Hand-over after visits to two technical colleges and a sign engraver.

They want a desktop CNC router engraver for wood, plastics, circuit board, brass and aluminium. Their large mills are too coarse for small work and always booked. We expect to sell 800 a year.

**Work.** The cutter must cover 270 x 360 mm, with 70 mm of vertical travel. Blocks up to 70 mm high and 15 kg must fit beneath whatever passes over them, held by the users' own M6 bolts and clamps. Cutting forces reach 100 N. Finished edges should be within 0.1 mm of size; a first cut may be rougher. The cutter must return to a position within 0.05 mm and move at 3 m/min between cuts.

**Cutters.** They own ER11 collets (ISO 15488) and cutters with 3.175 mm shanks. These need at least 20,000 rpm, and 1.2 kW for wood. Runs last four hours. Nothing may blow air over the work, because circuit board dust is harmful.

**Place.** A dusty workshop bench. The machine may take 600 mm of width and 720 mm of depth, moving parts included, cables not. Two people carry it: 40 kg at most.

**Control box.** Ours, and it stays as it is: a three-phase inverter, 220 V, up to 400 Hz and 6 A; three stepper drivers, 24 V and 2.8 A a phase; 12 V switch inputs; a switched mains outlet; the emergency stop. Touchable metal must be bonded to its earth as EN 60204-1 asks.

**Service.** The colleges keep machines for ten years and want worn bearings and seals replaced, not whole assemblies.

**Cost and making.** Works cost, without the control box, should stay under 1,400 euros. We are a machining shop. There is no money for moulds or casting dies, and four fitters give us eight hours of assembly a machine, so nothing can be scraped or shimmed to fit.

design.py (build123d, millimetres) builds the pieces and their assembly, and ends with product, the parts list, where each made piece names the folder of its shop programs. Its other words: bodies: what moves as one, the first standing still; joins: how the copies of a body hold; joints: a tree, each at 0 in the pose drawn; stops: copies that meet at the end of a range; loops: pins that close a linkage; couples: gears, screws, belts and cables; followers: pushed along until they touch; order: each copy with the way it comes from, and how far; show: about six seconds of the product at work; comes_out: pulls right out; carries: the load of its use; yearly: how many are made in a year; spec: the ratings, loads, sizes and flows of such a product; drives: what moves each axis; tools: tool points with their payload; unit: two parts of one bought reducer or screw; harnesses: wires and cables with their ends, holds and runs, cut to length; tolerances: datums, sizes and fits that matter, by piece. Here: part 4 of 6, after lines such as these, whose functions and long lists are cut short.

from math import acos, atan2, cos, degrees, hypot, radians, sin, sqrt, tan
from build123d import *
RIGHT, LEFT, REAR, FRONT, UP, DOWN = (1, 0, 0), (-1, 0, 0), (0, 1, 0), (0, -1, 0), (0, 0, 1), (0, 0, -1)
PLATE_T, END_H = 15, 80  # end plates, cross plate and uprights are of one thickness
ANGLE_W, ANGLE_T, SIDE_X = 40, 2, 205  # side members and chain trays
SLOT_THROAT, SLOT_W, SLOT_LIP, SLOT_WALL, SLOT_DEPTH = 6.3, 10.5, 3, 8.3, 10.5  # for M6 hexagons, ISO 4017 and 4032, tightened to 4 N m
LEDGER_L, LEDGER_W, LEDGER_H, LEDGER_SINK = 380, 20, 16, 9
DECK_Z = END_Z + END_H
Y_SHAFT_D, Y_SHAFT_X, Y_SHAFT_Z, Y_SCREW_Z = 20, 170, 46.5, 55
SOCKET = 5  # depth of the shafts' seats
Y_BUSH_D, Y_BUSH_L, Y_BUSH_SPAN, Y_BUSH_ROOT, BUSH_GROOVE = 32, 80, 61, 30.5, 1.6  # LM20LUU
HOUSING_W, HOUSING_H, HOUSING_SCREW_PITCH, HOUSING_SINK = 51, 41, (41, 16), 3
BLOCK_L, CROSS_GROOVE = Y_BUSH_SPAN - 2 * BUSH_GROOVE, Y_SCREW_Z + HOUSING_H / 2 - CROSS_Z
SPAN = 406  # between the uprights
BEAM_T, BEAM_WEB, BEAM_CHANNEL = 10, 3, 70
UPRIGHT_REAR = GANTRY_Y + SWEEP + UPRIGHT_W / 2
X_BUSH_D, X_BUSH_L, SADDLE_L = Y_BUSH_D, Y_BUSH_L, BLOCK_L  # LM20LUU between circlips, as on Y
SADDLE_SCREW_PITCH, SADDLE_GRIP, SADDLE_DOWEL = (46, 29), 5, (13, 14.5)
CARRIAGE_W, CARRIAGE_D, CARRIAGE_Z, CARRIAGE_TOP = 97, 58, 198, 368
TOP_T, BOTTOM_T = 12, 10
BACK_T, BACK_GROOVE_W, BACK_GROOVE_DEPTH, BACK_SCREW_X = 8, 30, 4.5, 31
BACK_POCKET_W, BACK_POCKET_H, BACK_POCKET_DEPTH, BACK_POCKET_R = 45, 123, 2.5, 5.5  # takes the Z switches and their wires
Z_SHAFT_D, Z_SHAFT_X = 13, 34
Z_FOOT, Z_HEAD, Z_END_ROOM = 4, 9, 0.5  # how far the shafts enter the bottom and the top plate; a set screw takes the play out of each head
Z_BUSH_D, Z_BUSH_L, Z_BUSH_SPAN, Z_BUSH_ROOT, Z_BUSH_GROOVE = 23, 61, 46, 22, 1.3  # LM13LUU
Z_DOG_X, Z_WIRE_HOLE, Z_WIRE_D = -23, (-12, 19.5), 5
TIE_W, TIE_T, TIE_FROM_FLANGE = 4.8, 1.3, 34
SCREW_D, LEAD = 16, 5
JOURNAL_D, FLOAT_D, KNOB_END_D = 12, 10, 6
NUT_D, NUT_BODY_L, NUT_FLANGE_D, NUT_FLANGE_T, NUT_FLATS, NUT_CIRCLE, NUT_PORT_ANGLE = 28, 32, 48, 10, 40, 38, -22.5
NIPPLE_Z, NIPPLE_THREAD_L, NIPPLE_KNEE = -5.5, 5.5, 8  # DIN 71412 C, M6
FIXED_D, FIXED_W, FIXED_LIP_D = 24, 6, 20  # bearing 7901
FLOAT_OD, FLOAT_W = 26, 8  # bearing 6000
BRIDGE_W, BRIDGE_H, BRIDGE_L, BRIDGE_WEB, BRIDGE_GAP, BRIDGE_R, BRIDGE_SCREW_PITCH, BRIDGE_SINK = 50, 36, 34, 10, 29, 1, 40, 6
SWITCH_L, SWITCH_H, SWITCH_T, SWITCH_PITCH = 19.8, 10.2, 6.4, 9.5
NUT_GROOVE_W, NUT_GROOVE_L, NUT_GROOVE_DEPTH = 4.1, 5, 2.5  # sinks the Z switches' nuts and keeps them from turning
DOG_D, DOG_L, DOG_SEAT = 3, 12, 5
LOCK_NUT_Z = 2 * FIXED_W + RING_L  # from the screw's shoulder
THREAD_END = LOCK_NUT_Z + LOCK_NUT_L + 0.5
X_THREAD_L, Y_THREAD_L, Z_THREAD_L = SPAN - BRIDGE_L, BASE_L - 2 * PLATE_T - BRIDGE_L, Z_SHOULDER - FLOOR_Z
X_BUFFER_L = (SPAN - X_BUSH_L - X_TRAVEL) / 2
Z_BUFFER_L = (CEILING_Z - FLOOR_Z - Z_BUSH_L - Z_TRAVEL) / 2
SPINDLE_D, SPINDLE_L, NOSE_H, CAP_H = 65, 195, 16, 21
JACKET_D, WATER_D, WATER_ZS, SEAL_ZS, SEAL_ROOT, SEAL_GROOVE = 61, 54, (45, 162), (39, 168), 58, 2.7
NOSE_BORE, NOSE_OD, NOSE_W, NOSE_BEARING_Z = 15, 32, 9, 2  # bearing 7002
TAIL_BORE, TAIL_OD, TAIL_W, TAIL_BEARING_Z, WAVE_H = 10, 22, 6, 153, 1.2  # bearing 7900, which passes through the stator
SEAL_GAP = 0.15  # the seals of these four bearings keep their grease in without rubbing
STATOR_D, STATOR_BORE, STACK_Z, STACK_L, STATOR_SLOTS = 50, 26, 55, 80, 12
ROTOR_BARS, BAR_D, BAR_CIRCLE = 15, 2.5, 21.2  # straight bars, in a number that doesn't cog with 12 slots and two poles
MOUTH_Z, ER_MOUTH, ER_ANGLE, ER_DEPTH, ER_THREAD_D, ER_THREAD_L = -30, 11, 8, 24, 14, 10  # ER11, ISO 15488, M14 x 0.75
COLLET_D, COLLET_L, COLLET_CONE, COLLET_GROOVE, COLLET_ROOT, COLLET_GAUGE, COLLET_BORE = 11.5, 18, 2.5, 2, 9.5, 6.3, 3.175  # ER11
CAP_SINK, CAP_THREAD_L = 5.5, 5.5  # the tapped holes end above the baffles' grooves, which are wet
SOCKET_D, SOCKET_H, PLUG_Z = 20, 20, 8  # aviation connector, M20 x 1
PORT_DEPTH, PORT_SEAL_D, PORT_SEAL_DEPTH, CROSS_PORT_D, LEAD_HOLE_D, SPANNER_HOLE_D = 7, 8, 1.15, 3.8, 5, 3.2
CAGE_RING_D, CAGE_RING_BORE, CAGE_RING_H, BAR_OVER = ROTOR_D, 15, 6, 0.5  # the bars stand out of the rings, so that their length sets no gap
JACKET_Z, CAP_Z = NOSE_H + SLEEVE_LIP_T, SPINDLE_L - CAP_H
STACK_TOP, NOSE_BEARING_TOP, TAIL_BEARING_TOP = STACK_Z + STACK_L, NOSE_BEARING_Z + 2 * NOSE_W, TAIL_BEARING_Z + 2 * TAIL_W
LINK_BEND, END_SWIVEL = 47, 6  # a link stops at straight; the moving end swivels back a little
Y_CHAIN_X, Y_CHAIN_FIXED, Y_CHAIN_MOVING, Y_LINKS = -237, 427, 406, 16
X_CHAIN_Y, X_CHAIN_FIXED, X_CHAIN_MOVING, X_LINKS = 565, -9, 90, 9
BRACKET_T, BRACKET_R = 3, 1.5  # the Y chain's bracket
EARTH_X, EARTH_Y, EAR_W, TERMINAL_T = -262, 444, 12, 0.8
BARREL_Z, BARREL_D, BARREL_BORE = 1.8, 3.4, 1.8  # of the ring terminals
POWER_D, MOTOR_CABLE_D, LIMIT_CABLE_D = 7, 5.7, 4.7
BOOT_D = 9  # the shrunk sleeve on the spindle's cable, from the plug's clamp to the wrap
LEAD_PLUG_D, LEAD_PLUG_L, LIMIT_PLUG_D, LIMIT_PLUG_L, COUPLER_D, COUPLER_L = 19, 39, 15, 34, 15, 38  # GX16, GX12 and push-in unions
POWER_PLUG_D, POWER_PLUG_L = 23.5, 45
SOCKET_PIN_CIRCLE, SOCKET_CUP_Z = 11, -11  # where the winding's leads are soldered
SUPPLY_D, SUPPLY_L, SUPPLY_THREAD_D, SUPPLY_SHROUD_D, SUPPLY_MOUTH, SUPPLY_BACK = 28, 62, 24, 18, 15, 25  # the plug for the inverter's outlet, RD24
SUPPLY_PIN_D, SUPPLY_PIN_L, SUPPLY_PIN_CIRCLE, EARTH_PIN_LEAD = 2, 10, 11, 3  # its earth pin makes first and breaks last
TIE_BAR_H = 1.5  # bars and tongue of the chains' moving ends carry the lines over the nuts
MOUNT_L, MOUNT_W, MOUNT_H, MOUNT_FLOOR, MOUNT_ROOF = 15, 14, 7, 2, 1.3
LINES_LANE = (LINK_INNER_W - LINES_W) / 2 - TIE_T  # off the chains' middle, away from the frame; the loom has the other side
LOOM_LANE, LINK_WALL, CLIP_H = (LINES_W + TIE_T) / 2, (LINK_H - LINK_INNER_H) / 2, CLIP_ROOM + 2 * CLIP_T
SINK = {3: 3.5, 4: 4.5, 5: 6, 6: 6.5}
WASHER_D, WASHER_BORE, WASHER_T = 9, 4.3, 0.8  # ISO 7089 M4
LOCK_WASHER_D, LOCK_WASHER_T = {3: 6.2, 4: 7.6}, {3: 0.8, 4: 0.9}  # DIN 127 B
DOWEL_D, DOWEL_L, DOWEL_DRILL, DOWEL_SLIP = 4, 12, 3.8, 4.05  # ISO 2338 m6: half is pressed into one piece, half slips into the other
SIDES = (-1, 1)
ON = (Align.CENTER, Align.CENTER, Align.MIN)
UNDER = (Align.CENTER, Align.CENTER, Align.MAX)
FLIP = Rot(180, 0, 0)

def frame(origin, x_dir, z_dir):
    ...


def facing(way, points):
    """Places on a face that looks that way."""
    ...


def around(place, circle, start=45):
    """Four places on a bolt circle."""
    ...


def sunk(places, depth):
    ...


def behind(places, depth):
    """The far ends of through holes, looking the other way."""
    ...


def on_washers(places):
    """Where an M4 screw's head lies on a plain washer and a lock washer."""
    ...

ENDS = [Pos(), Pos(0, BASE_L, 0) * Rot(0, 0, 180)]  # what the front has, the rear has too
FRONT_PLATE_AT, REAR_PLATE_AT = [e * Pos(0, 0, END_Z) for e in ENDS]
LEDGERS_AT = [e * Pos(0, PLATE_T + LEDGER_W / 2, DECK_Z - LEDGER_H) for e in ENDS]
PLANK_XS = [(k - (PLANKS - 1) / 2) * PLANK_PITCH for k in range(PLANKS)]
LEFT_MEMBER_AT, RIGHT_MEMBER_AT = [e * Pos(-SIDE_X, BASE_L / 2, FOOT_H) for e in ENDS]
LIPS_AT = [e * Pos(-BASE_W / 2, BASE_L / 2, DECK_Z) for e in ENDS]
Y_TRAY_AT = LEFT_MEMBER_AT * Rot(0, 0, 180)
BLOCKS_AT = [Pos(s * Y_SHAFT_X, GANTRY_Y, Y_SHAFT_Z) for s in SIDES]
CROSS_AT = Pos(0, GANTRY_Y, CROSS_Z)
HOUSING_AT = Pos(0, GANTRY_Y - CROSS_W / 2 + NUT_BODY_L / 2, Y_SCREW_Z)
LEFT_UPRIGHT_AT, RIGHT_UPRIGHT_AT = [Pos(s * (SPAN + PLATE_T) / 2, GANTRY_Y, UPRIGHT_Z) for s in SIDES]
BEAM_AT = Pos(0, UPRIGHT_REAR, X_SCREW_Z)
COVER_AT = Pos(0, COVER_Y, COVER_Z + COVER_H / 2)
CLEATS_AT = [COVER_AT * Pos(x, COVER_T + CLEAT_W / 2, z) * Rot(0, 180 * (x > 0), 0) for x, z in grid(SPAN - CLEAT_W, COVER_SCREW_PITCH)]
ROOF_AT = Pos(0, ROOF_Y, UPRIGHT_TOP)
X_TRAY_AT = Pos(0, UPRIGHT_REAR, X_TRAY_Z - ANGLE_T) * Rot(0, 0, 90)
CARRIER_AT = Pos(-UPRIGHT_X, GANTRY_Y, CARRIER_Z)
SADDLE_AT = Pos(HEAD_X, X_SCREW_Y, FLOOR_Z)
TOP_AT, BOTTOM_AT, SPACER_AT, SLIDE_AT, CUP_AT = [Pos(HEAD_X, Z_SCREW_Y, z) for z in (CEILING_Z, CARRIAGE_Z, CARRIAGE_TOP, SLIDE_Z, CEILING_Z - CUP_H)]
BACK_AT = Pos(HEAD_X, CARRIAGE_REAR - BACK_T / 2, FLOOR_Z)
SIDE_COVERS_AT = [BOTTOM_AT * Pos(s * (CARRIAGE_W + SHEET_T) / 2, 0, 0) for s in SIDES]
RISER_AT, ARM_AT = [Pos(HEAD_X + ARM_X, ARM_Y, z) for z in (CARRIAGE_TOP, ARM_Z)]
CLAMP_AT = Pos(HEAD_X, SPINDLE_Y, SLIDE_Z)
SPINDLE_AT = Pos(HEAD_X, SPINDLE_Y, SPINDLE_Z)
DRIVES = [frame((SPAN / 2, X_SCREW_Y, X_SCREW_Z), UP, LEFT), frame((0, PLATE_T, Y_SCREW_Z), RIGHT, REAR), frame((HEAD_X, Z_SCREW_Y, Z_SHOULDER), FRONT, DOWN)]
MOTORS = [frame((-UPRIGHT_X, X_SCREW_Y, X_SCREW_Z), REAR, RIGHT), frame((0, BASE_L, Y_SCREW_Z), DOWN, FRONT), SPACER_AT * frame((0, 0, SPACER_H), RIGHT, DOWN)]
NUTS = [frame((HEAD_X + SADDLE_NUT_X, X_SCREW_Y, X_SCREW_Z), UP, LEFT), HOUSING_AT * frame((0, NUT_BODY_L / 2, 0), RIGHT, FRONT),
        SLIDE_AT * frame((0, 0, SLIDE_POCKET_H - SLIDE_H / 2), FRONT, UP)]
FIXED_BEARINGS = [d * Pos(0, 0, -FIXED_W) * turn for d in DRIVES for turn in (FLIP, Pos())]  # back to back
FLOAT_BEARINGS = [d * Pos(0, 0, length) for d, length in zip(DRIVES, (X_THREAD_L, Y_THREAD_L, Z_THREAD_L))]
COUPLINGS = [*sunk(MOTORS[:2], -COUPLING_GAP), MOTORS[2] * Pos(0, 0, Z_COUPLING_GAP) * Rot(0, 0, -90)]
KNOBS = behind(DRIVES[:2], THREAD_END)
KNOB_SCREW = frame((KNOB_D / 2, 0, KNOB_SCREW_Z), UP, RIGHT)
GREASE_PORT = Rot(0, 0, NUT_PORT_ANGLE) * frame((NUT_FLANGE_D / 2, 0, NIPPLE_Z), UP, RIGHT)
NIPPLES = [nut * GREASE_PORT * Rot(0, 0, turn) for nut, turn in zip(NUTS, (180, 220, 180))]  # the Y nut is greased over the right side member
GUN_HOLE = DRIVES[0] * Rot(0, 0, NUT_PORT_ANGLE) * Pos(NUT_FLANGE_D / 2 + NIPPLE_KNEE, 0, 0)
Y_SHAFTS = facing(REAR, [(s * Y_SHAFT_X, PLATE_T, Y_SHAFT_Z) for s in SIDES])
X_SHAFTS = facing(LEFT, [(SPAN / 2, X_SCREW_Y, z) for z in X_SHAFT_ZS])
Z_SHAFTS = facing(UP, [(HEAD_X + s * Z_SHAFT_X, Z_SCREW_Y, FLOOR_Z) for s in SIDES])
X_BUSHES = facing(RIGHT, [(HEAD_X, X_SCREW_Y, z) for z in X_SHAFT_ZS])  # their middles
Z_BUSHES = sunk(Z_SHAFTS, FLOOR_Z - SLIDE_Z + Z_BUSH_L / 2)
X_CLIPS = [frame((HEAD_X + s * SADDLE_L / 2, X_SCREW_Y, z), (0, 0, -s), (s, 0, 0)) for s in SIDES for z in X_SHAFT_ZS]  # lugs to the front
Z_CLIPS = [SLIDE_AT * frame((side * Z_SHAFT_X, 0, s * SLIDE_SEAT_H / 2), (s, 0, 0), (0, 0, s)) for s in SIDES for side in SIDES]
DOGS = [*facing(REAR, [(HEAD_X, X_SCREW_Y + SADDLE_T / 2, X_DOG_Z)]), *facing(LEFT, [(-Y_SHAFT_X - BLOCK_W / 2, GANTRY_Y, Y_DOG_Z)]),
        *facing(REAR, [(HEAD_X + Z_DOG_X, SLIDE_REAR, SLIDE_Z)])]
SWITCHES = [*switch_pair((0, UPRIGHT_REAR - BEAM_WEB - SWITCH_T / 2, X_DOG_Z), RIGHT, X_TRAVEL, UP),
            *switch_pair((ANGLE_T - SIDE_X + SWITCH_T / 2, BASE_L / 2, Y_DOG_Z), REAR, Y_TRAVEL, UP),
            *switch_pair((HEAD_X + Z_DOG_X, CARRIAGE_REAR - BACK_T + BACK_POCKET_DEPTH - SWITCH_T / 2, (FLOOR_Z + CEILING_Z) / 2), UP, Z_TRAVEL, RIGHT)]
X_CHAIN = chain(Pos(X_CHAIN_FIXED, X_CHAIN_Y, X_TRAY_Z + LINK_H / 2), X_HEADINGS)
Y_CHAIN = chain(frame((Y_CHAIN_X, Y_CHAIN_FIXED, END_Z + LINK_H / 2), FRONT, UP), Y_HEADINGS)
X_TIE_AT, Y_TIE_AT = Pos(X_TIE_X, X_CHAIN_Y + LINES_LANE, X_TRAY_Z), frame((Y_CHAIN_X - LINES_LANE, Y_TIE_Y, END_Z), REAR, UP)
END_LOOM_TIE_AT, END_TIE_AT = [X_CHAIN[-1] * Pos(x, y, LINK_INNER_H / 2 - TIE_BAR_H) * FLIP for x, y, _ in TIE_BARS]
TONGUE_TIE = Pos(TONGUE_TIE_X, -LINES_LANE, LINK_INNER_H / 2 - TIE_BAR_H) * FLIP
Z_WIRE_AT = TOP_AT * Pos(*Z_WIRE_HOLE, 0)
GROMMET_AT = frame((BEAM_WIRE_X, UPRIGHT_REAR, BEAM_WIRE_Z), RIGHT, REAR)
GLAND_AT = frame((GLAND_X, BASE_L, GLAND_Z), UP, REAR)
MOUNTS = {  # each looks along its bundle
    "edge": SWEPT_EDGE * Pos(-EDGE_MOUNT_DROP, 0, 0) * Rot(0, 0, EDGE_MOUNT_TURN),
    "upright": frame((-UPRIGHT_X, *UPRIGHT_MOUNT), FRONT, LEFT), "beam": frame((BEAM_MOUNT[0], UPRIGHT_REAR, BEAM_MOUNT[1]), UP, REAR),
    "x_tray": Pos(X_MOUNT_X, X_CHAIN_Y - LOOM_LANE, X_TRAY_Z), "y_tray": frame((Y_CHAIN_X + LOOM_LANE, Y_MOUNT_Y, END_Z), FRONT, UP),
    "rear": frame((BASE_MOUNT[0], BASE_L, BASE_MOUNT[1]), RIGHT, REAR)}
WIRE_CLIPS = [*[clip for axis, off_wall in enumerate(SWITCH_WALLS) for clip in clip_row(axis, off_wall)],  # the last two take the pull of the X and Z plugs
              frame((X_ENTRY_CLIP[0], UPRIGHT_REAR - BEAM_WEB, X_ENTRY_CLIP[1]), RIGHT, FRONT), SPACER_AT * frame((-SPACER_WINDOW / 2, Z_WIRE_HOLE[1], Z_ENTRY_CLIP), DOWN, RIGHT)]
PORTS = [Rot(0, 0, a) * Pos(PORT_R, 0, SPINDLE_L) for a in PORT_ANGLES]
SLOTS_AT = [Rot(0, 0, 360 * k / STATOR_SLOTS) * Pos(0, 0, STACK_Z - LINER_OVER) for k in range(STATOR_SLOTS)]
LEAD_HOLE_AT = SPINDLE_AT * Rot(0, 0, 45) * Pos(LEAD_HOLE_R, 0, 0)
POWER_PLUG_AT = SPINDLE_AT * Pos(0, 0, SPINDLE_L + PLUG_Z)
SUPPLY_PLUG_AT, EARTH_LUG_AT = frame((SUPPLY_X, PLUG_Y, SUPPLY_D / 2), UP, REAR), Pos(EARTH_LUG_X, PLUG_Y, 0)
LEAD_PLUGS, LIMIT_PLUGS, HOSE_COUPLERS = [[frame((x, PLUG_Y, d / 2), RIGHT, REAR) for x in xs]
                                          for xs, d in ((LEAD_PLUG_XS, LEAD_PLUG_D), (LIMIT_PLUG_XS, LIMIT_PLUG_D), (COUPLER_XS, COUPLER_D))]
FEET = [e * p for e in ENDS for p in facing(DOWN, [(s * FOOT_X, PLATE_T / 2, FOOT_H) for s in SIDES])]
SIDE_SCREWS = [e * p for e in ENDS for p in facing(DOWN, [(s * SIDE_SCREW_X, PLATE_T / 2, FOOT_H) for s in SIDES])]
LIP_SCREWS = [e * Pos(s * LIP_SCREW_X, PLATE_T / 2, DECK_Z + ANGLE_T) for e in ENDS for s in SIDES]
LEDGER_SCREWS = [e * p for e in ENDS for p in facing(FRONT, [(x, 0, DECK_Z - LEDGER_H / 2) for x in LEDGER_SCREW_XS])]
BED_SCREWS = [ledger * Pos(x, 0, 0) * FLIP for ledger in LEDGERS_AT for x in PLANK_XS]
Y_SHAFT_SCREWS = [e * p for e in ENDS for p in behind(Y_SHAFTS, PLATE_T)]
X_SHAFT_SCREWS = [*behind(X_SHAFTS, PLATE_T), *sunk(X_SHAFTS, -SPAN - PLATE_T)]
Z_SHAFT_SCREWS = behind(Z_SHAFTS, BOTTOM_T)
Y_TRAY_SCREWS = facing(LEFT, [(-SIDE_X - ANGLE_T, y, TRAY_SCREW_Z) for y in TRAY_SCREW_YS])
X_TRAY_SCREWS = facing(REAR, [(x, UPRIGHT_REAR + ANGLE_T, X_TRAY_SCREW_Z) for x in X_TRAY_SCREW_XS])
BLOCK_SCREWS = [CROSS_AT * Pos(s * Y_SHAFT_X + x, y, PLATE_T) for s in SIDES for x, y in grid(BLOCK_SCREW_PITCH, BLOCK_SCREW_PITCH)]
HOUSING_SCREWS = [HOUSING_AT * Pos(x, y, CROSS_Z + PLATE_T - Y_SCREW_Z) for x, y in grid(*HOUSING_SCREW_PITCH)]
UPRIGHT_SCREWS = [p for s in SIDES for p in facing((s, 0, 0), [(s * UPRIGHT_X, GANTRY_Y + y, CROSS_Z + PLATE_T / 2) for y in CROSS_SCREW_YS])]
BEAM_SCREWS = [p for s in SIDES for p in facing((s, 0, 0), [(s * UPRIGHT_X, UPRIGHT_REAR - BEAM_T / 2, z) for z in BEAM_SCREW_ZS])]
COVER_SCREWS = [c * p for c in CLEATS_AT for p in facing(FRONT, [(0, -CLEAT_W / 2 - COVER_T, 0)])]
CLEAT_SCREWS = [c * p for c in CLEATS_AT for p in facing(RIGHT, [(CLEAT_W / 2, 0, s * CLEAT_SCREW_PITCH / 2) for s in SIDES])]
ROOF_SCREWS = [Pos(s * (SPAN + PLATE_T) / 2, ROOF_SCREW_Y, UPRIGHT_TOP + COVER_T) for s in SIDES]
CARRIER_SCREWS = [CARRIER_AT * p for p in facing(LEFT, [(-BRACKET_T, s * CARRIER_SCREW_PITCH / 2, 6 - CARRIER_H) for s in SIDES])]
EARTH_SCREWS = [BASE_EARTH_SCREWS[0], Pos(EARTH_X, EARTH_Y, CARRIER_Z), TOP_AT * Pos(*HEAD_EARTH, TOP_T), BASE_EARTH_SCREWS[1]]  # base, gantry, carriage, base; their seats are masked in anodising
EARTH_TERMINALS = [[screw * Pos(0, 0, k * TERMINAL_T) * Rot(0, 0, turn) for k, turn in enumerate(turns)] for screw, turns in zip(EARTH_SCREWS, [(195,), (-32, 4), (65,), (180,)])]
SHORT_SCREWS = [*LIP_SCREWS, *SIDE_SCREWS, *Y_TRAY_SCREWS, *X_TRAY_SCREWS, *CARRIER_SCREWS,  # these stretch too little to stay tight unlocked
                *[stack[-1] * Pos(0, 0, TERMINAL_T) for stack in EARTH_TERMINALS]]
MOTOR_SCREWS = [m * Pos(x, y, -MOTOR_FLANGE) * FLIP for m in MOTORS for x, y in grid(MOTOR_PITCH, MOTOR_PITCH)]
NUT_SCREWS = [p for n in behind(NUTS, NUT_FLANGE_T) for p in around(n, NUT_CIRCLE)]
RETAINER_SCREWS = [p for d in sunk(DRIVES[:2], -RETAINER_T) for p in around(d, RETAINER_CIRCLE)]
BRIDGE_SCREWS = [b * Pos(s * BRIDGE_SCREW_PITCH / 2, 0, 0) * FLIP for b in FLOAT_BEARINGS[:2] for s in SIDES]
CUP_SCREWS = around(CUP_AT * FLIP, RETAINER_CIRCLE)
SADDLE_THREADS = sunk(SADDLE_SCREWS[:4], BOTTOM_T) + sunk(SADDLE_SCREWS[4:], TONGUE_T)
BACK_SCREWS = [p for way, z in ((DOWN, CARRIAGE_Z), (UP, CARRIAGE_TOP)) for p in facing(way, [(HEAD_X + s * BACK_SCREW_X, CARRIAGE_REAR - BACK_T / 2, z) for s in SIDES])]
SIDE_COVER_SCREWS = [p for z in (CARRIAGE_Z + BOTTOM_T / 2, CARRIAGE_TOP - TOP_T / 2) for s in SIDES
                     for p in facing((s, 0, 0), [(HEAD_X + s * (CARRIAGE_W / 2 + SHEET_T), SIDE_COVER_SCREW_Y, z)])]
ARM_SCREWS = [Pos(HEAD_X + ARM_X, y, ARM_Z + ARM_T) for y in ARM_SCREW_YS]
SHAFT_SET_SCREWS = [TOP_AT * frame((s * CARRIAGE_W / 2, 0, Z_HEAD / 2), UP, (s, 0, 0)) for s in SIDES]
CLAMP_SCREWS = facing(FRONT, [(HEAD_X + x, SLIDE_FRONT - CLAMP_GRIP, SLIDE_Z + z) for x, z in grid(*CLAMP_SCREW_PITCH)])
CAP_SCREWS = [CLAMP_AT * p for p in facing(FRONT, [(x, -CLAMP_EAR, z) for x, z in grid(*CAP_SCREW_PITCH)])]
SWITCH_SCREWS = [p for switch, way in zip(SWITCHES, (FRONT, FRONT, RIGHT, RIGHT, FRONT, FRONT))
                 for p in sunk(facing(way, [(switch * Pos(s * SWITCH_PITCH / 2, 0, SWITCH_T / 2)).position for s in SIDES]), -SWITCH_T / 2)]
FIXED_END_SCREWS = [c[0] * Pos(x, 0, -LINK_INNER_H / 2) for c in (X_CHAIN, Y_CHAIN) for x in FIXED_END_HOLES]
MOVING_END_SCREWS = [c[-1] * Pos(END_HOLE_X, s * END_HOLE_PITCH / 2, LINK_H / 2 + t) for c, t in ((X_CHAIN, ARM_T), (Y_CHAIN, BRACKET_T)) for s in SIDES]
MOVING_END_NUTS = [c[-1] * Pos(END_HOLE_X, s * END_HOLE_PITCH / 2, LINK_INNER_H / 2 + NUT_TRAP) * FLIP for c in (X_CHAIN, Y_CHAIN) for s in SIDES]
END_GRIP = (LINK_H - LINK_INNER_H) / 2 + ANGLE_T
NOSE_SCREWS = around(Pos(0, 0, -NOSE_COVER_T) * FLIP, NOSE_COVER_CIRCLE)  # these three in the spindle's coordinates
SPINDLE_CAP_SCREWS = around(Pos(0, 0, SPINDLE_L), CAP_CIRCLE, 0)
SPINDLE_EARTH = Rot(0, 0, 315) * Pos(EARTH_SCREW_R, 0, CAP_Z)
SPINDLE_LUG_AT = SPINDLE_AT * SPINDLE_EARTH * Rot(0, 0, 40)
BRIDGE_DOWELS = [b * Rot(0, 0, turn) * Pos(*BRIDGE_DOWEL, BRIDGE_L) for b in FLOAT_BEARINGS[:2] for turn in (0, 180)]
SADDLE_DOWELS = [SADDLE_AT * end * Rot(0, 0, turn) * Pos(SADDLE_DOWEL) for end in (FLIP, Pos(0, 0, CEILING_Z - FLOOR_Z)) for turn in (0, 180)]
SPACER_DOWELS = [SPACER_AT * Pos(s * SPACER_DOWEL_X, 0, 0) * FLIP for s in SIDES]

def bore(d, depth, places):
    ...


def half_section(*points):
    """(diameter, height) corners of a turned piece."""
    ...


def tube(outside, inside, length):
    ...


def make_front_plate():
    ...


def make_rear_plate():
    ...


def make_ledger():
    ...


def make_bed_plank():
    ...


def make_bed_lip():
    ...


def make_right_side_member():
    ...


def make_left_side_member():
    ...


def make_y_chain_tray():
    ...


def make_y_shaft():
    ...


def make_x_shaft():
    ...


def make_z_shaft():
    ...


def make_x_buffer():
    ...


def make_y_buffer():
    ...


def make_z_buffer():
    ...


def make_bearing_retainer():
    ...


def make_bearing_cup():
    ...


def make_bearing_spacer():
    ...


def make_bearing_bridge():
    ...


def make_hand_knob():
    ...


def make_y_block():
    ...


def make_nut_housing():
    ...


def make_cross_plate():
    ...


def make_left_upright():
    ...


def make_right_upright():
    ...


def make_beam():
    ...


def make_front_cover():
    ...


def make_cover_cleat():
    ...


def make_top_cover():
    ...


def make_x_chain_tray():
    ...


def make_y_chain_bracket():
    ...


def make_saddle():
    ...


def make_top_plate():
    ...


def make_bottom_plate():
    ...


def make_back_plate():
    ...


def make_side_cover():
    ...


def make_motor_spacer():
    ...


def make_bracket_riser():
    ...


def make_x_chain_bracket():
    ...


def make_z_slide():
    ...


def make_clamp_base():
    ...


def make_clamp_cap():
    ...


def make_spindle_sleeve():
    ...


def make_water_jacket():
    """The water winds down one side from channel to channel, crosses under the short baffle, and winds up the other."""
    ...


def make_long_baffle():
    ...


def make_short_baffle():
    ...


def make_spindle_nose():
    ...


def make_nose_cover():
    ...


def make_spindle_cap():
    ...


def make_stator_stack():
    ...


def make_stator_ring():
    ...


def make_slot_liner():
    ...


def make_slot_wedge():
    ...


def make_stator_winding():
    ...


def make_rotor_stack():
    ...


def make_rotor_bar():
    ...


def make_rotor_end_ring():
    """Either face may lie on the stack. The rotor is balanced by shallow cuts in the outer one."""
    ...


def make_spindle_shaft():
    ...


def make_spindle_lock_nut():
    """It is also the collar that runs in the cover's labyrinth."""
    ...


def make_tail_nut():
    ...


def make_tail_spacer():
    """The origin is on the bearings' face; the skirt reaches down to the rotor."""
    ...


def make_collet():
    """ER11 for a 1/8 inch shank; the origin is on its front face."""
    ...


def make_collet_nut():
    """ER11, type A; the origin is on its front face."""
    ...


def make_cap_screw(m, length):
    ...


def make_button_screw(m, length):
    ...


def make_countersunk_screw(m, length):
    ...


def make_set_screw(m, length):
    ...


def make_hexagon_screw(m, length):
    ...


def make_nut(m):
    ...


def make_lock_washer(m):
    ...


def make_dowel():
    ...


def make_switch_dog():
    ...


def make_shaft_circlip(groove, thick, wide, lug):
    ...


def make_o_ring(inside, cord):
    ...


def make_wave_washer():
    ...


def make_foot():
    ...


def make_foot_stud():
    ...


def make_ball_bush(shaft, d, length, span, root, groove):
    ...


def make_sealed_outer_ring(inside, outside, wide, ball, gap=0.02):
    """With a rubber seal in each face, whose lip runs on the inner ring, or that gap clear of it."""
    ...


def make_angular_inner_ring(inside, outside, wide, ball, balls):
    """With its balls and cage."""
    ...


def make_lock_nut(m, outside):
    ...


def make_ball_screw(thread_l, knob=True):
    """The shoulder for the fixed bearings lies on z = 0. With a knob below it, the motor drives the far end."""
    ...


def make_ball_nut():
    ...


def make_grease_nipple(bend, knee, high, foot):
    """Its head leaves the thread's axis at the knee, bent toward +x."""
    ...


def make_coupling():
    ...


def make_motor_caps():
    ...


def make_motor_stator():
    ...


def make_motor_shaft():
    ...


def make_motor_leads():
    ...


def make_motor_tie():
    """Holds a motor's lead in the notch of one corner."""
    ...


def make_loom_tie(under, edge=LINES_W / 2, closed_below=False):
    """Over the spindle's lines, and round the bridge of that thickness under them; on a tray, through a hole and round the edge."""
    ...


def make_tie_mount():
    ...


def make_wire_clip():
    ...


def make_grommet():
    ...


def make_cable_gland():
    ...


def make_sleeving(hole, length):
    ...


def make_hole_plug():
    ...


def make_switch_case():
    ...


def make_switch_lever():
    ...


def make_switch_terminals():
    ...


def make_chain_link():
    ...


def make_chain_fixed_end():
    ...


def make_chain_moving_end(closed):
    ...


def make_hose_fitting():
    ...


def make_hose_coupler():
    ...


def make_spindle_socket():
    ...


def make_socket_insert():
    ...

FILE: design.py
def make_plug_shell(thread, ring, length, cable):
    """An aviation plug with its screwed ring and cable clamp."""
    sleeve, body = thread - 3.2, thread + 1
    with BuildPart() as shell:
        revolve(half_section((sleeve - 1.4, 0), (sleeve, 0), (sleeve, 12), (thread, 12), (thread, 3.5), (ring, 3.5), (ring, 14.5), (body, 16), (body - 3, length - 11),
                             (cable + 4, length - 8), (cable + 4, length), (cable, length), (cable, 15), (sleeve - 1.4, 15)), Axis.Z)
        with PolarLocations(ring / 2, 18, 10):  # the ring's grip
            Box(0.7, 0.8, 22, mode=Mode.SUBTRACT)
        with Locations(*[(s * (cable / 2 + 3.25), 0, length - 3.5) for s in SIDES]):  # the clamp's ears and screws
            Box(4.5, 5, 5)
            Cylinder(1.5, 7.4, rotation=(90, 0, 0))
    return shell.part


def make_plug_insert(thread, poles, circle):
    with BuildPart() as insert:
        Cylinder((thread - 4.6) / 2, 15, align=ON)
        with PolarLocations(circle / 2, poles, 180 / poles):
            Cylinder(0.05 * thread, 12, align=ON, mode=Mode.SUBTRACT)
    return insert.part


def make_supply_plug():
    """All of plastic: a keyed shroud round the pins, a screwed ring, and a gland that grips the cable."""
    shroud, ring_l, body, gland_d, gland_z = SUPPLY_SHROUD_D + 2, 18, 25, 19, SUPPLY_L - 14
    with BuildPart() as plug:
        revolve(half_section((0, SUPPLY_MOUTH), (SUPPLY_SHROUD_D, SUPPLY_MOUTH), (SUPPLY_SHROUD_D, 0), (shroud, 0), (shroud, 12), (SUPPLY_THREAD_D, 12), (SUPPLY_THREAD_D, 3),
                             (SUPPLY_D, 3), (SUPPLY_D, ring_l), (body, ring_l), (body, gland_z - 4), (gland_d, gland_z), (gland_d, SUPPLY_L - 3), (gland_d - 5, SUPPLY_L),
                             (POWER_D, SUPPLY_L), (POWER_D, gland_z), (SUPPLY_SHROUD_D, gland_z - 4), (SUPPLY_SHROUD_D, SUPPLY_BACK), (0, SUPPLY_BACK)), Axis.Z)
        with PolarLocations(SUPPLY_D / 2, 12, 15):  # the ring's grip
            Cylinder(1, ring_l, align=ON, mode=Mode.SUBTRACT)
        with Locations((SUPPLY_SHROUD_D / 2, 0, 0)):  # the key
            Box(1.6, 2, SUPPLY_MOUTH, align=ON)
        bore(SUPPLY_PIN_D, SUPPLY_BACK - SUPPLY_MOUTH, around(Pos(0, 0, SUPPLY_BACK), SUPPLY_PIN_CIRCLE))
    return plug.part


def make_supply_pins():
    terminal = 5
    places, length = around(Pos(0, 0, SUPPLY_BACK + terminal), SUPPLY_PIN_CIRCLE), terminal + SUPPLY_BACK - SUPPLY_MOUTH + SUPPLY_PIN_L
    with BuildPart() as pins:
        with Locations(*places):
            Cylinder(SUPPLY_PIN_D, terminal, align=UNDER)
            Cylinder(SUPPLY_PIN_D / 2, length, align=UNDER)
        with Locations(places[0]):  # earth
            Cylinder(SUPPLY_PIN_D / 2, length + EARTH_PIN_LEAD, align=UNDER)
    return pins.part


def make_ring_terminal(m):
    with BuildPart() as terminal:
        with BuildSketch():
            Circle(0.9 * m)
            Rectangle(3, 2.5 * m, align=(Align.CENTER, Align.MIN))
            Circle(m / 2 + 0.15, mode=Mode.SUBTRACT)
        extrude(amount=TERMINAL_T)
        with Locations(*facing(REAR, [(0, 1.5 * m, BARREL_Z)])):
            add(tube(BARREL_D, BARREL_BORE, m + 1))
    return terminal.part


def copies(piece, places):
    return [place * piece for place in places]


def in_spindle(piece, places):
    return [SPINDLE_AT * place * piece for place in places]


if __name__ == "__main__":
    m3x16, m5x20, m6x16, m6x20 = make_cap_screw(3, 16), make_cap_screw(5, 20), make_cap_screw(6, 16), make_cap_screw(6, 20)
    button_m3, button_m4, lock_washer_m3 = make_button_screw(3, 8), make_button_screw(4, 10), make_lock_washer(3)
    sunk_m3, hexagon_m2, dowel, ball_nut = make_countersunk_screw(3, 8), make_hexagon_screw(2, 12), make_dowel(), make_ball_nut()
    long_bush, bush_circlip = make_ball_bush(Y_SHAFT_D, Y_BUSH_D, Y_BUSH_L, Y_BUSH_SPAN, Y_BUSH_ROOT, BUSH_GROOVE), make_shaft_circlip(Y_BUSH_ROOT, 1.5, 3.6, 5)
    nose_bearings = [Pos(0, 0, NOSE_BEARING_Z + NOSE_W) * turn for turn in (FLIP, Pos())]  # back to back
    tail_bearings = [Pos(0, 0, TAIL_BEARING_Z + k * TAIL_W) * FLIP for k in (1, 2)]  # in tandem, under the wave washer
    collet_at = SPINDLE_AT * Pos(0, 0, MOUTH_Z - COLLET_GAUGE)
    assembly = Compound(children=[
        FRONT_PLATE_AT * make_front_plate(),  # Front plate-1
        REAR_PLATE_AT * make_rear_plate(),  # Rear plate-1
        *copies(make_ledger(), LEDGERS_AT),  # Ledger
        *copies(make_bed_plank(), [Pos(x, 0, DECK_Z) for x in PLANK_XS]),  # Bed plank
        *copies(make_bed_lip(), LIPS_AT),  # Bed lip
        LEFT_MEMBER_AT * make_left_side_member(),  # Left side member-1
        RIGHT_MEMBER_AT * make_right_side_member(),  # Right side member-1
        Y_TRAY_AT * make_y_chain_tray(),  # Y chain tray-1
        *copies(make_foot(), FEET),  # Foot
        *copies(make_foot_stud(), FEET),  # Foot stud
        *copies(m5x20, sunk(LEDGER_SCREWS, SINK[5])),  # Ledger screw
        *copies(m6x16, sunk(BED_SCREWS, LEDGER_SINK)),  # Bed screw
        *copies(make_nut(6), [p * Rot(0, 0, 90) for p in behind(BED_SCREWS, LEDGER_H + SLOT_LIP)]),  # Bed nut
        *copies(button_m4, on_washers(LIP_SCREWS)),  # Lip screw
        *copies(button_m4, on_washers(SIDE_SCREWS)),  # Side member screw
        *copies(button_m4, on_washers(Y_TRAY_SCREWS + X_TRAY_SCREWS)),  # Tray screw
        *copies(make_nut(4), behind(Y_TRAY_SCREWS, 2 * ANGLE_T)),  # Tray nut
        *copies(tube(WASHER_D, WASHER_BORE, WASHER_T), SHORT_SCREWS),  # Plain washer
        *copies(make_lock_washer(4), sunk(SHORT_SCREWS, -WASHER_T)),  # Spring lock washer

        *copies(make_y_shaft(), sunk(Y_SHAFTS, SOCKET)),  # Y shaft
        *copies(make_y_buffer(), [e * p for e in ENDS for p in Y_SHAFTS]),  # Y buffer
        *copies(m6x16, sunk(Y_SHAFT_SCREWS + X_SHAFT_SCREWS, SINK[6])),  # Shaft screw
        *copies(make_y_block(), BLOCKS_AT),  # Y block
        *copies(long_bush, [b * frame((0, -Y_BUSH_L / 2, 0), UP, REAR) for b in BLOCKS_AT]),  # Y ball bush
        *copies(bush_circlip, [b * frame((0, s * BLOCK_L / 2, 0), UP, (0, s, 0)) for b in BLOCKS_AT for s in SIDES]),  # Y bush circlip
        HOUSING_AT * make_nut_housing(),  # Nut housing-1
        CROSS_AT * make_cross_plate(),  # Cross plate-1
        *copies(m5x20, sunk(BLOCK_SCREWS, SINK[5])),  # Block screw
        *copies(make_button_screw(5, 12), sunk(HOUSING_SCREWS, HOUSING_SINK)),  # Housing screw

        LEFT_UPRIGHT_AT * make_left_upright(),  # Left upright-1
        RIGHT_UPRIGHT_AT * make_right_upright(),  # Right upright-1
        GUN_HOLE * Pos(0, 0, -PLATE_T) * make_hole_plug(),  # Hole plug-1
        *copies(m6x20, sunk(UPRIGHT_SCREWS, SINK[6])),  # Upright screw
        BEAM_AT * make_beam(),  # Beam-1
        GROMMET_AT * make_grommet(),  # Grommet-1
        *copies(make_button_screw(5, 25), BEAM_SCREWS),  # Beam screw
        COVER_AT * make_front_cover(),  # Front cover-1
        *copies(make_cover_cleat(), CLEATS_AT),  # Cover cleat
        *copies(make_button_screw(3, 16), CLEAT_SCREWS),  # Cleat screw
        ROOF_AT * make_top_cover(),  # Top cover-1
        *copies(lock_washer_m3, COVER_SCREWS + ROOF_SCREWS),  # Cover lock washer
        *copies(button_m3, sunk(COVER_SCREWS + ROOF_SCREWS, -LOCK_WASHER_T[3]) + SIDE_COVER_SCREWS),  # Cover screw
        X_TRAY_AT * make_x_chain_tray(),  # X chain tray-1
        CARRIER_AT * make_y_chain_bracket(),  # Y chain bracket-1
        *copies(button_m4, on_washers(CARRIER_SCREWS)),  # Y bracket screw
        *copies(make_x_shaft(), sunk(X_SHAFTS, SOCKET)),  # X shaft
        *copies(make_x_buffer(), X_SHAFTS + sunk(X_SHAFTS, X_BUFFER_L - SPAN)),  # X buffer

        SADDLE_AT * make_saddle(),  # Saddle-1
        *copies(long_bush, sunk(X_BUSHES, X_BUSH_L / 2)),  # X ball bush
        *copies(bush_circlip, X_CLIPS),  # X bush circlip
        *copies(dowel, sunk(SADDLE_DOWELS, DOWEL_L / 2)),  # Saddle dowel
        TOP_AT * make_top_plate(),  # Top plate-1
        Z_WIRE_AT * Pos(0, 0, -1) * make_sleeving(Z_WIRE_D, TOP_T + 2),  # Wire sleeve-1
        BOTTOM_AT * make_bottom_plate(),  # Bottom plate-1
        BACK_AT * make_back_plate(),  # Back plate-1
        *copies(make_side_cover(), SIDE_COVERS_AT),  # Side cover
        *copies(make_cap_screw(4, 12), sunk(SADDLE_THREADS, -SADDLE_GRIP)),  # Saddle screw
        *copies(m3x16, sunk(BACK_SCREWS, SINK[3])),  # Back plate screw
        SPACER_AT * make_motor_spacer(),  # Motor spacer-1
        *copies(dowel, sunk(SPACER_DOWELS, DOWEL_L / 2)),  # Spacer dowel
        RISER_AT * make_bracket_riser(),  # Bracket riser-1
        ARM_AT * make_x_chain_bracket(),  # X chain bracket-1
        *copies(make_button_screw(4, 16), ARM_SCREWS),  # X bracket screw
        *copies(make_z_shaft(), sunk(Z_SHAFTS, Z_FOOT)),  # Z shaft
        *copies(make_countersunk_screw(5, 16), Z_SHAFT_SCREWS),  # Z shaft screw
        *copies(make_set_screw(4, 6), sunk(SHAFT_SET_SCREWS, (CARRIAGE_W - Z_SHAFT_D) / 2 - Z_SHAFT_X - 6)),  # Shaft set screw
        *copies(make_z_buffer(), sunk(Z_BUSHES, Z_BUFFER_L) + sunk(Z_BUSHES, -Z_BUSH_L)),  # Z buffer
        SLIDE_AT * make_z_slide(),  # Z slide-1
        *copies(make_ball_bush(Z_SHAFT_D, Z_BUSH_D, Z_BUSH_L, Z_BUSH_SPAN, Z_BUSH_ROOT, Z_BUSH_GROOVE), Z_BUSHES),  # Z ball bush
        *copies(make_shaft_circlip(Z_BUSH_ROOT, 1.2, 2.9, 4.3), Z_CLIPS),  # Z bush circlip
        CLAMP_AT * make_clamp_base(),  # Clamp base-1
        CLAMP_AT * make_clamp_cap(),  # Clamp cap-1
        *copies(m6x20, CLAMP_SCREWS),  # Clamp base screw
        *copies(make_cap_screw(8, 35), CAP_SCREWS),  # Clamp screw

        DRIVES[0] * make_ball_screw(X_THREAD_L),  # X ball screw-1
        DRIVES[1] * make_ball_screw(Y_THREAD_L),  # Y ball screw-1
        DRIVES[2] * make_ball_screw(Z_THREAD_L, knob=False),  # Z ball screw-1
        NUTS[0] * ball_nut,  # X ball nut-1
        NUTS[1] * ball_nut,  # Y ball nut-1
        NUTS[2] * ball_nut,  # Z ball nut-1
        *copies(m5x20, NUT_SCREWS),  # Flange screw
        *copies(make_grease_nipple(90, NIPPLE_KNEE, 12.5, 4.5), NIPPLES[::2]),  # Grease nipple
        NIPPLES[1] * make_grease_nipple(45, 4.5, 8, 5),  # Y grease nipple-1
        *copies(make_sealed_outer_ring(JOURNAL_D, FIXED_D, FIXED_W, 3.2), FIXED_BEARINGS),  # Fixed bearing outer ring
        *copies(make_angular_inner_ring(JOURNAL_D, FIXED_D, FIXED_W, 3.2, 12), FIXED_BEARINGS),  # Fixed bearing inner ring
        *copies(tube(FLOAT_OD, 15.7, FLOAT_W), FLOAT_BEARINGS),  # Floating bearing outer ring
        *copies(tube(15.1, FLOAT_D, FLOAT_W), FLOAT_BEARINGS),  # Floating bearing inner ring
        *copies(make_shaft_circlip(9.6, 1, 1.8, 3), sunk(FLOAT_BEARINGS, -FLOAT_W)),  # Bearing circlip
        *copies(make_bearing_retainer(), DRIVES[:2]),  # Bearing retainer
        *copies(sunk_m3, RETAINER_SCREWS),  # Retainer screw
        CUP_AT * make_bearing_cup(),  # Bearing cup-1
        *copies(m3x16, sunk(CUP_SCREWS, SINK[3])),  # Cup screw
        *copies(make_bearing_bridge(), FLOAT_BEARINGS[:2]),  # Bearing bridge
        *copies(dowel, sunk(BRIDGE_DOWELS, DOWEL_L / 2)),  # Bridge dowel
        *copies(make_cap_screw(4, 35), sunk(BRIDGE_SCREWS, BRIDGE_SINK)),  # Bridge screw
        *copies(make_bearing_spacer(), sunk(DRIVES, LOCK_NUT_Z)),  # Bearing spacer
        *copies(make_lock_nut(JOURNAL_D, 22), behind(DRIVES, LOCK_NUT_Z)),  # Lock nut
        *copies(make_hand_knob(), KNOBS),  # Hand knob
        *copies(make_set_screw(3, 10), sunk([k * KNOB_SCREW for k in KNOBS], 0.5)),  # Knob set screw
        *copies(make_coupling(), COUPLINGS),  # Coupling
        *copies(make_motor_caps(), MOTORS),  # Stepper motor caps
        *copies(make_motor_stator(), MOTORS),  # Stepper motor stator
        *copies(make_motor_shaft(), MOTORS),  # Stepper motor shaft
        *copies(make_motor_leads(), MOTORS),  # Stepper motor leads
        *copies(make_cap_screw(5, 16), MOTOR_SCREWS[:8]),  # Motor screw
        *copies(make_cap_screw(5, 50), MOTOR_SCREWS[8:]),  # Z motor screw

        SPINDLE_AT * make_spindle_sleeve(),  # Spindle sleeve-1
        SPINDLE_AT * make_water_jacket(),  # Water jacket-1
        SPINDLE_AT * Rot(0, 0, 180) * make_long_baffle(),  # Long baffle-1
        SPINDLE_AT * make_short_baffle(),  # Short baffle-1
        *in_spindle(make_o_ring(SEAL_ROOT, 2), [Pos(0, 0, z) for z in SEAL_ZS]),  # Jacket O-ring
        *in_spindle(make_o_ring(5, 1.5), sunk(PORTS, CAP_H - 0.575)),  # Port O-ring
        SPINDLE_AT * make_spindle_nose(),  # Spindle nose-1
        SPINDLE_AT * make_nose_cover(),  # Nose cover-1
        *in_spindle(sunk_m3, NOSE_SCREWS),  # Nose cover screw
        SPINDLE_AT * make_spindle_cap(),  # Spindle cap-1
        *in_spindle(make_cap_screw(3, 20), sunk(SPINDLE_CAP_SCREWS, CAP_SINK)),  # Spindle cap screw
        SPINDLE_AT * make_stator_stack(),  # Stator stack-1
        *in_spindle(make_slot_liner(), SLOTS_AT),  # Slot liner
        *in_spindle(make_slot_wedge(), SLOTS_AT),  # Slot wedge
        SPINDLE_AT * make_stator_winding(),  # Stator winding-1
        SPINDLE_AT * Pos(0, 0, STACK_Z) * FLIP * make_stator_ring(),  # Stator ring-1
        LEAD_HOLE_AT * Pos(0, 0, TAIL_BEARING_Z - 1) * make_sleeving(LEAD_HOLE_D, CAP_Z - TAIL_BEARING_Z + 1),  # Lead sleeve-1
        SPINDLE_AT * make_rotor_stack(),  # Rotor stack-1
        *in_spindle(make_rotor_bar(), [Rot(0, 0, 360 * k / ROTOR_BARS) * Pos(BAR_CIRCLE / 2, 0, STACK_Z - CAGE_RING_H - BAR_OVER) for k in range(ROTOR_BARS)]),  # Rotor bar

        *in_spindle(make_rotor_end_ring(), [Pos(0, 0, STACK_Z) * FLIP, Pos(0, 0, STACK_TOP)]),  # Rotor end ring
        SPINDLE_AT * make_spindle_shaft(),  # Spindle shaft-1
        *in_spindle(make_sealed_outer_ring(NOSE_BORE, NOSE_OD, NOSE_W, 4.76, SEAL_GAP), nose_bearings),  # Nose bearing outer ring
        *in_spindle(make_angular_inner_ring(NOSE_BORE, NOSE_OD, NOSE_W, 4.76, 12), nose_bearings),  # Nose bearing inner ring
        SPINDLE_AT * Pos(0, 0, TAIL_BEARING_Z) * FLIP * make_tail_spacer(),  # Tail spacer-1
        *in_spindle(make_sealed_outer_ring(TAIL_BORE, TAIL_OD, TAIL_W, 3.2, SEAL_GAP), tail_bearings),  # Tail bearing outer ring
        *in_spindle(make_angular_inner_ring(TAIL_BORE, TAIL_OD, TAIL_W, 3.2, 11), tail_bearings),  # Tail bearing inner ring
        SPINDLE_AT * Pos(0, 0, NOSE_BEARING_Z) * FLIP * make_spindle_lock_nut(),  # Spindle lock nut-1
        SPINDLE_AT * Pos(0, 0, TAIL_BEARING_TOP) * make_tail_nut(),  # Tail nut-1
        SPINDLE_AT * Pos(0, 0, TAIL_BEARING_TOP) * make_wave_washer(),  # Wave washer-1
        collet_at * make_collet(),  # Collet-1
        collet_at * make_collet_nut(),  # Collet nut-1
        *in_spindle(make_hose_fitting(), PORTS),  # Hose fitting
        SPINDLE_AT * Pos(0, 0, SPINDLE_L) * make_spindle_socket(),  # Spindle socket-1
        SPINDLE_AT * Pos(0, 0, SPINDLE_L) * make_socket_insert(),  # Spindle socket insert-1
        SPINDLE_LUG_AT * make_ring_terminal(3),  # Spindle earth terminal-1
        SPINDLE_AT * SPINDLE_EARTH * Pos(0, 0, TERMINAL_T) * lock_washer_m3,  # Spindle earth lock washer-1
        SPINDLE_AT * SPINDLE_EARTH * Pos(0, 0, TERMINAL_T + LOCK_WASHER_T[3]) * make_button_screw(3, 6),  # Spindle earth screw-1

        *copies(make_chain_link(), X_CHAIN[:-1] + Y_CHAIN[:-1]),  # Drag chain link
        *copies(make_chain_fixed_end(), [X_CHAIN[0], Y_CHAIN[0]]),  # Drag chain fixed end
        X_CHAIN[-1] * make_chain_moving_end(closed=False),  # Drag chain open end-1
        Y_CHAIN[-1] * make_chain_moving_end(closed=True),  # Drag chain closed end-1
        *copies(button_m3, FIXED_END_SCREWS),  # Fixed end screw
        *copies(make_button_screw(3, 10), MOVING_END_SCREWS[:2]),  # X moving end screw
        *copies(lock_washer_m3, MOVING_END_SCREWS[2:]),  # Y moving end lock washer
        *copies(button_m3, sunk(MOVING_END_SCREWS[2:], -LOCK_WASHER_T[3])),  # Y moving end screw
        *copies(make_nut(3), behind(FIXED_END_SCREWS, END_GRIP) + MOVING_END_NUTS),  # Chain end nut
        *copies(make_switch_case(), SWITCHES),  # Limit switch
        *copies(make_switch_lever(), SWITCHES),  # Limit switch lever
        *copies(make_switch_terminals(), SWITCHES),  # Limit switch terminals
        *copies(hexagon_m2, SWITCH_SCREWS[:8]),  # Switch screw
        *copies(make_nut(2), behind(SWITCH_SCREWS[:4], SWITCH_T + BEAM_WEB) + behind(SWITCH_SCREWS[4:8], SWITCH_T + 2 * ANGLE_T)),  # Switch nut
        *copies(hexagon_m2, SWITCH_SCREWS[8:]),  # Z switch screw
        *copies(make_nut(2), behind(SWITCH_SCREWS[8:], SWITCH_T + BACK_T - BACK_POCKET_DEPTH - NUT_GROOVE_DEPTH)),  # Z switch nut
        *copies(make_switch_dog(), sunk(DOGS, DOG_SEAT)),  # Switch dog
        POWER_PLUG_AT * make_plug_shell(SOCKET_D, POWER_PLUG_D, POWER_PLUG_L, BOOT_D),  # Power plug-1
        POWER_PLUG_AT * make_plug_insert(SOCKET_D, 4, SOCKET_PIN_CIRCLE),  # Power plug insert-1
        SUPPLY_PLUG_AT * make_supply_plug(),  # Supply plug-1
        SUPPLY_PLUG_AT * make_supply_pins(),  # Supply plug pins-1
        EARTH_LUG_AT * make_ring_terminal(4),  # Earth lead terminal-1
        *copies(make_plug_shell(16, LEAD_PLUG_D, LEAD_PLUG_L, MOTOR_CABLE_D), LEAD_PLUGS),  # Lead plug
        *copies(make_plug_insert(16, 4, 8.8), LEAD_PLUGS),  # Lead plug insert
        *copies(make_plug_shell(12, LIMIT_PLUG_D, LIMIT_PLUG_L, LIMIT_CABLE_D), LIMIT_PLUGS),  # Limit plug
        *copies(make_plug_insert(12, 3, 5.4), LIMIT_PLUGS),  # Limit plug insert
        *copies(make_hose_coupler(), HOSE_COUPLERS),  # Hose coupler
        GLAND_AT * make_cable_gland(),  # Cable gland-1
        *copies(make_motor_tie(), sunk(MOTORS[:2], TIE_FROM_FLANGE)),  # Cable tie
        X_TIE_AT * make_loom_tie(ANGLE_T, UPRIGHT_REAR + ANGLE_W - X_CHAIN_Y - LINES_LANE),  # X loom tie-1
        Y_TIE_AT * make_loom_tie(ANGLE_T, SIDE_X + ANGLE_W + Y_CHAIN_X - LINES_LANE),  # Y loom tie-1
        *copies(make_tie_mount(), MOUNTS.values()),  # Tie mount
        *copies(button_m4, sunk(MOUNTS.values(), -MOUNT_FLOOR)),  # Tie mount screw
        *copies(make_nut(4), behind([MOUNTS["x_tray"], MOUNTS["y_tray"]], ANGLE_T)),  # Tie mount nut
        MOUNTS["edge"] * Pos(0, 0, MOUNT_H) * make_loom_tie(MOUNT_ROOF),  # Gantry loom tie-1
        Y_CHAIN[-1] * TONGUE_TIE * make_loom_tie(LINK_WALL),  # Bracket loom tie-1
        END_TIE_AT * make_loom_tie(LINK_WALL + TIE_BAR_H, closed_below=True),  # Carriage loom tie-1
        *copies(make_wire_clip(), WIRE_CLIPS),  # Wire clip
        *copies(make_ring_terminal(4), [p for stack in EARTH_TERMINALS for p in stack]),  # Earth terminal
        *copies(make_cap_screw(4, 10), on_washers(SHORT_SCREWS)[-len(EARTH_SCREWS):]),  # Earth screw
        *copies(make_nut(4), behind(EARTH_SCREWS[1:2], BRACKET_T)),  # Earth nut
    ])


def each(name, first, last=None):
    """Copies 1 to first, or first to last."""
    return [f"{name}-{k}" for k in (range(first, last + 1) if last else range(1, first + 1))]


def one(*names, k=1):
    return [f"{name}-{k}" for name in names]


def made(material, finish, *names, **more):
    return {name: {"folder": name.lower().replace(" ", "_"), "material": material, "finish": finish, **more} for name in names}


def standard(size, finish, *names, **more):
    return {name: {"bought": size, "finish": finish, **more} for name in names}


def unit(sold_as, material, finish, grams, **more):
    return {"bought": sold_as, "material": material, "finish": finish, "grams": grams, **more}


def thread(male, d, pitch, z0, z1, place=Pos()):
    return {"male": male, "d": d, "pitch": pitch, "from": point(place, 0, 0, z0), "to": point(place, 0, 0, z1)}


def point(place, x=0, y=0, z=0):
    return [round(v, 3) for v in (place * Pos(x, y, z)).position]


def way(place, direction):
    return [round(v, 4) for v in (place * Pos(direction)).position - place.position]


def put(names, source=None, travel=0, **more):
    return {"put": [names] if isinstance(names, str) else names, **({"from": source, "travel": travel} if source else {}), **more}


def built(name, source, travel, *steps):
    """A group that is built aside and then put in."""
    return {"group": name, "steps": list(steps)}, put(f"@{name}", source, travel)


def bearing(name, k):
    return one(f"{name} bearing outer ring", f"{name} bearing inner ring", k=k)


def stepper(k):
    return one("Stepper motor caps", "Stepper motor stator", "Stepper motor leads", "Stepper motor shaft", k=k)


def switch(k):
    return one("Limit switch", "Limit switch terminals", "Limit switch lever", k=k)


def ball_screw_set(axis, length):
    sold_as = f"ball screw and nut 16 x 5, three circuits, C7, thread {length} long, ends machined, journal 12 g5"
    return {f"{axis} ball screw": unit(sold_as, "bearing steel", "bright steel", round(1.42 * length + 40),
                                       threads=[thread(True, SCREW_D, LEAD, 0, length), thread(True, JOURNAL_D, 1, -THREAD_END, 2 - LOCK_NUT_Z)]),
            f"{axis} ball nut": unit(sold_as, "bearing steel", "grey steel", 190,
                                     threads=[thread(False, SCREW_D, LEAD, -NUT_FLANGE_T, NUT_BODY_L), thread(False, 6, 1, 0, -6, GREASE_PORT)])}


def bearing_set(name, sold_as, grams):
    return {f"{name} bearing {ring} ring": unit(sold_as, "bearing steel 100Cr6", "ground steel", grams / 2) for ring in ("outer", "inner")}


def screw_body(axis, k):
    """What turns with a ball screw."""
    return [f"{axis} ball screw-1", *each("Fixed bearing inner ring", 2 * k - 1, 2 * k), *(one("Hand knob", "Knob set screw", k=k) if axis != "Z" else []),
            *one("Floating bearing inner ring", "Bearing circlip", "Bearing spacer", "Lock nut", "Coupling", "Stepper motor shaft", k=k)]


def screw_supports(k):
    """What stands still round it."""
    return [*each("Fixed bearing outer ring", 2 * k - 1, 2 * k), f"Floating bearing outer ring-{k}", *stepper(k)[:3], *switch(2 * k - 1)[:2], *switch(2 * k)[:2]]


def bends(angles, meet):
    """The bend at each pin but the one where the chain's two halves meet."""
    return [b - a for k, (a, b) in enumerate(zip([0, *angles], [*angles, 180])) if k != meet]


def chain_joints(axis, fixed_on, moved_by, places, angles, meet):
    """The lower links hang on the fixed end, the upper ones on the moving end. The first lies on the tray."""
    bodies = [fixed_on, *[f"{axis} link {k + 1}" for k in range(len(angles))], moved_by]
    return [{"name": bodies[k], "type": "hinge", "on": bodies[k + 1 if k > meet else k - 1], "moves": bodies[k], "at": point(places[k if k > meet else k - 1]),
             "axis": way(places[0], REAR if k > meet else FRONT), "range": [round(-bend - END_SWIVEL * (k == len(angles)), 2), round(LINK_BEND - bend, 2)], "limp": True}
            for k, bend in enumerate(bends(angles, meet), 1)]
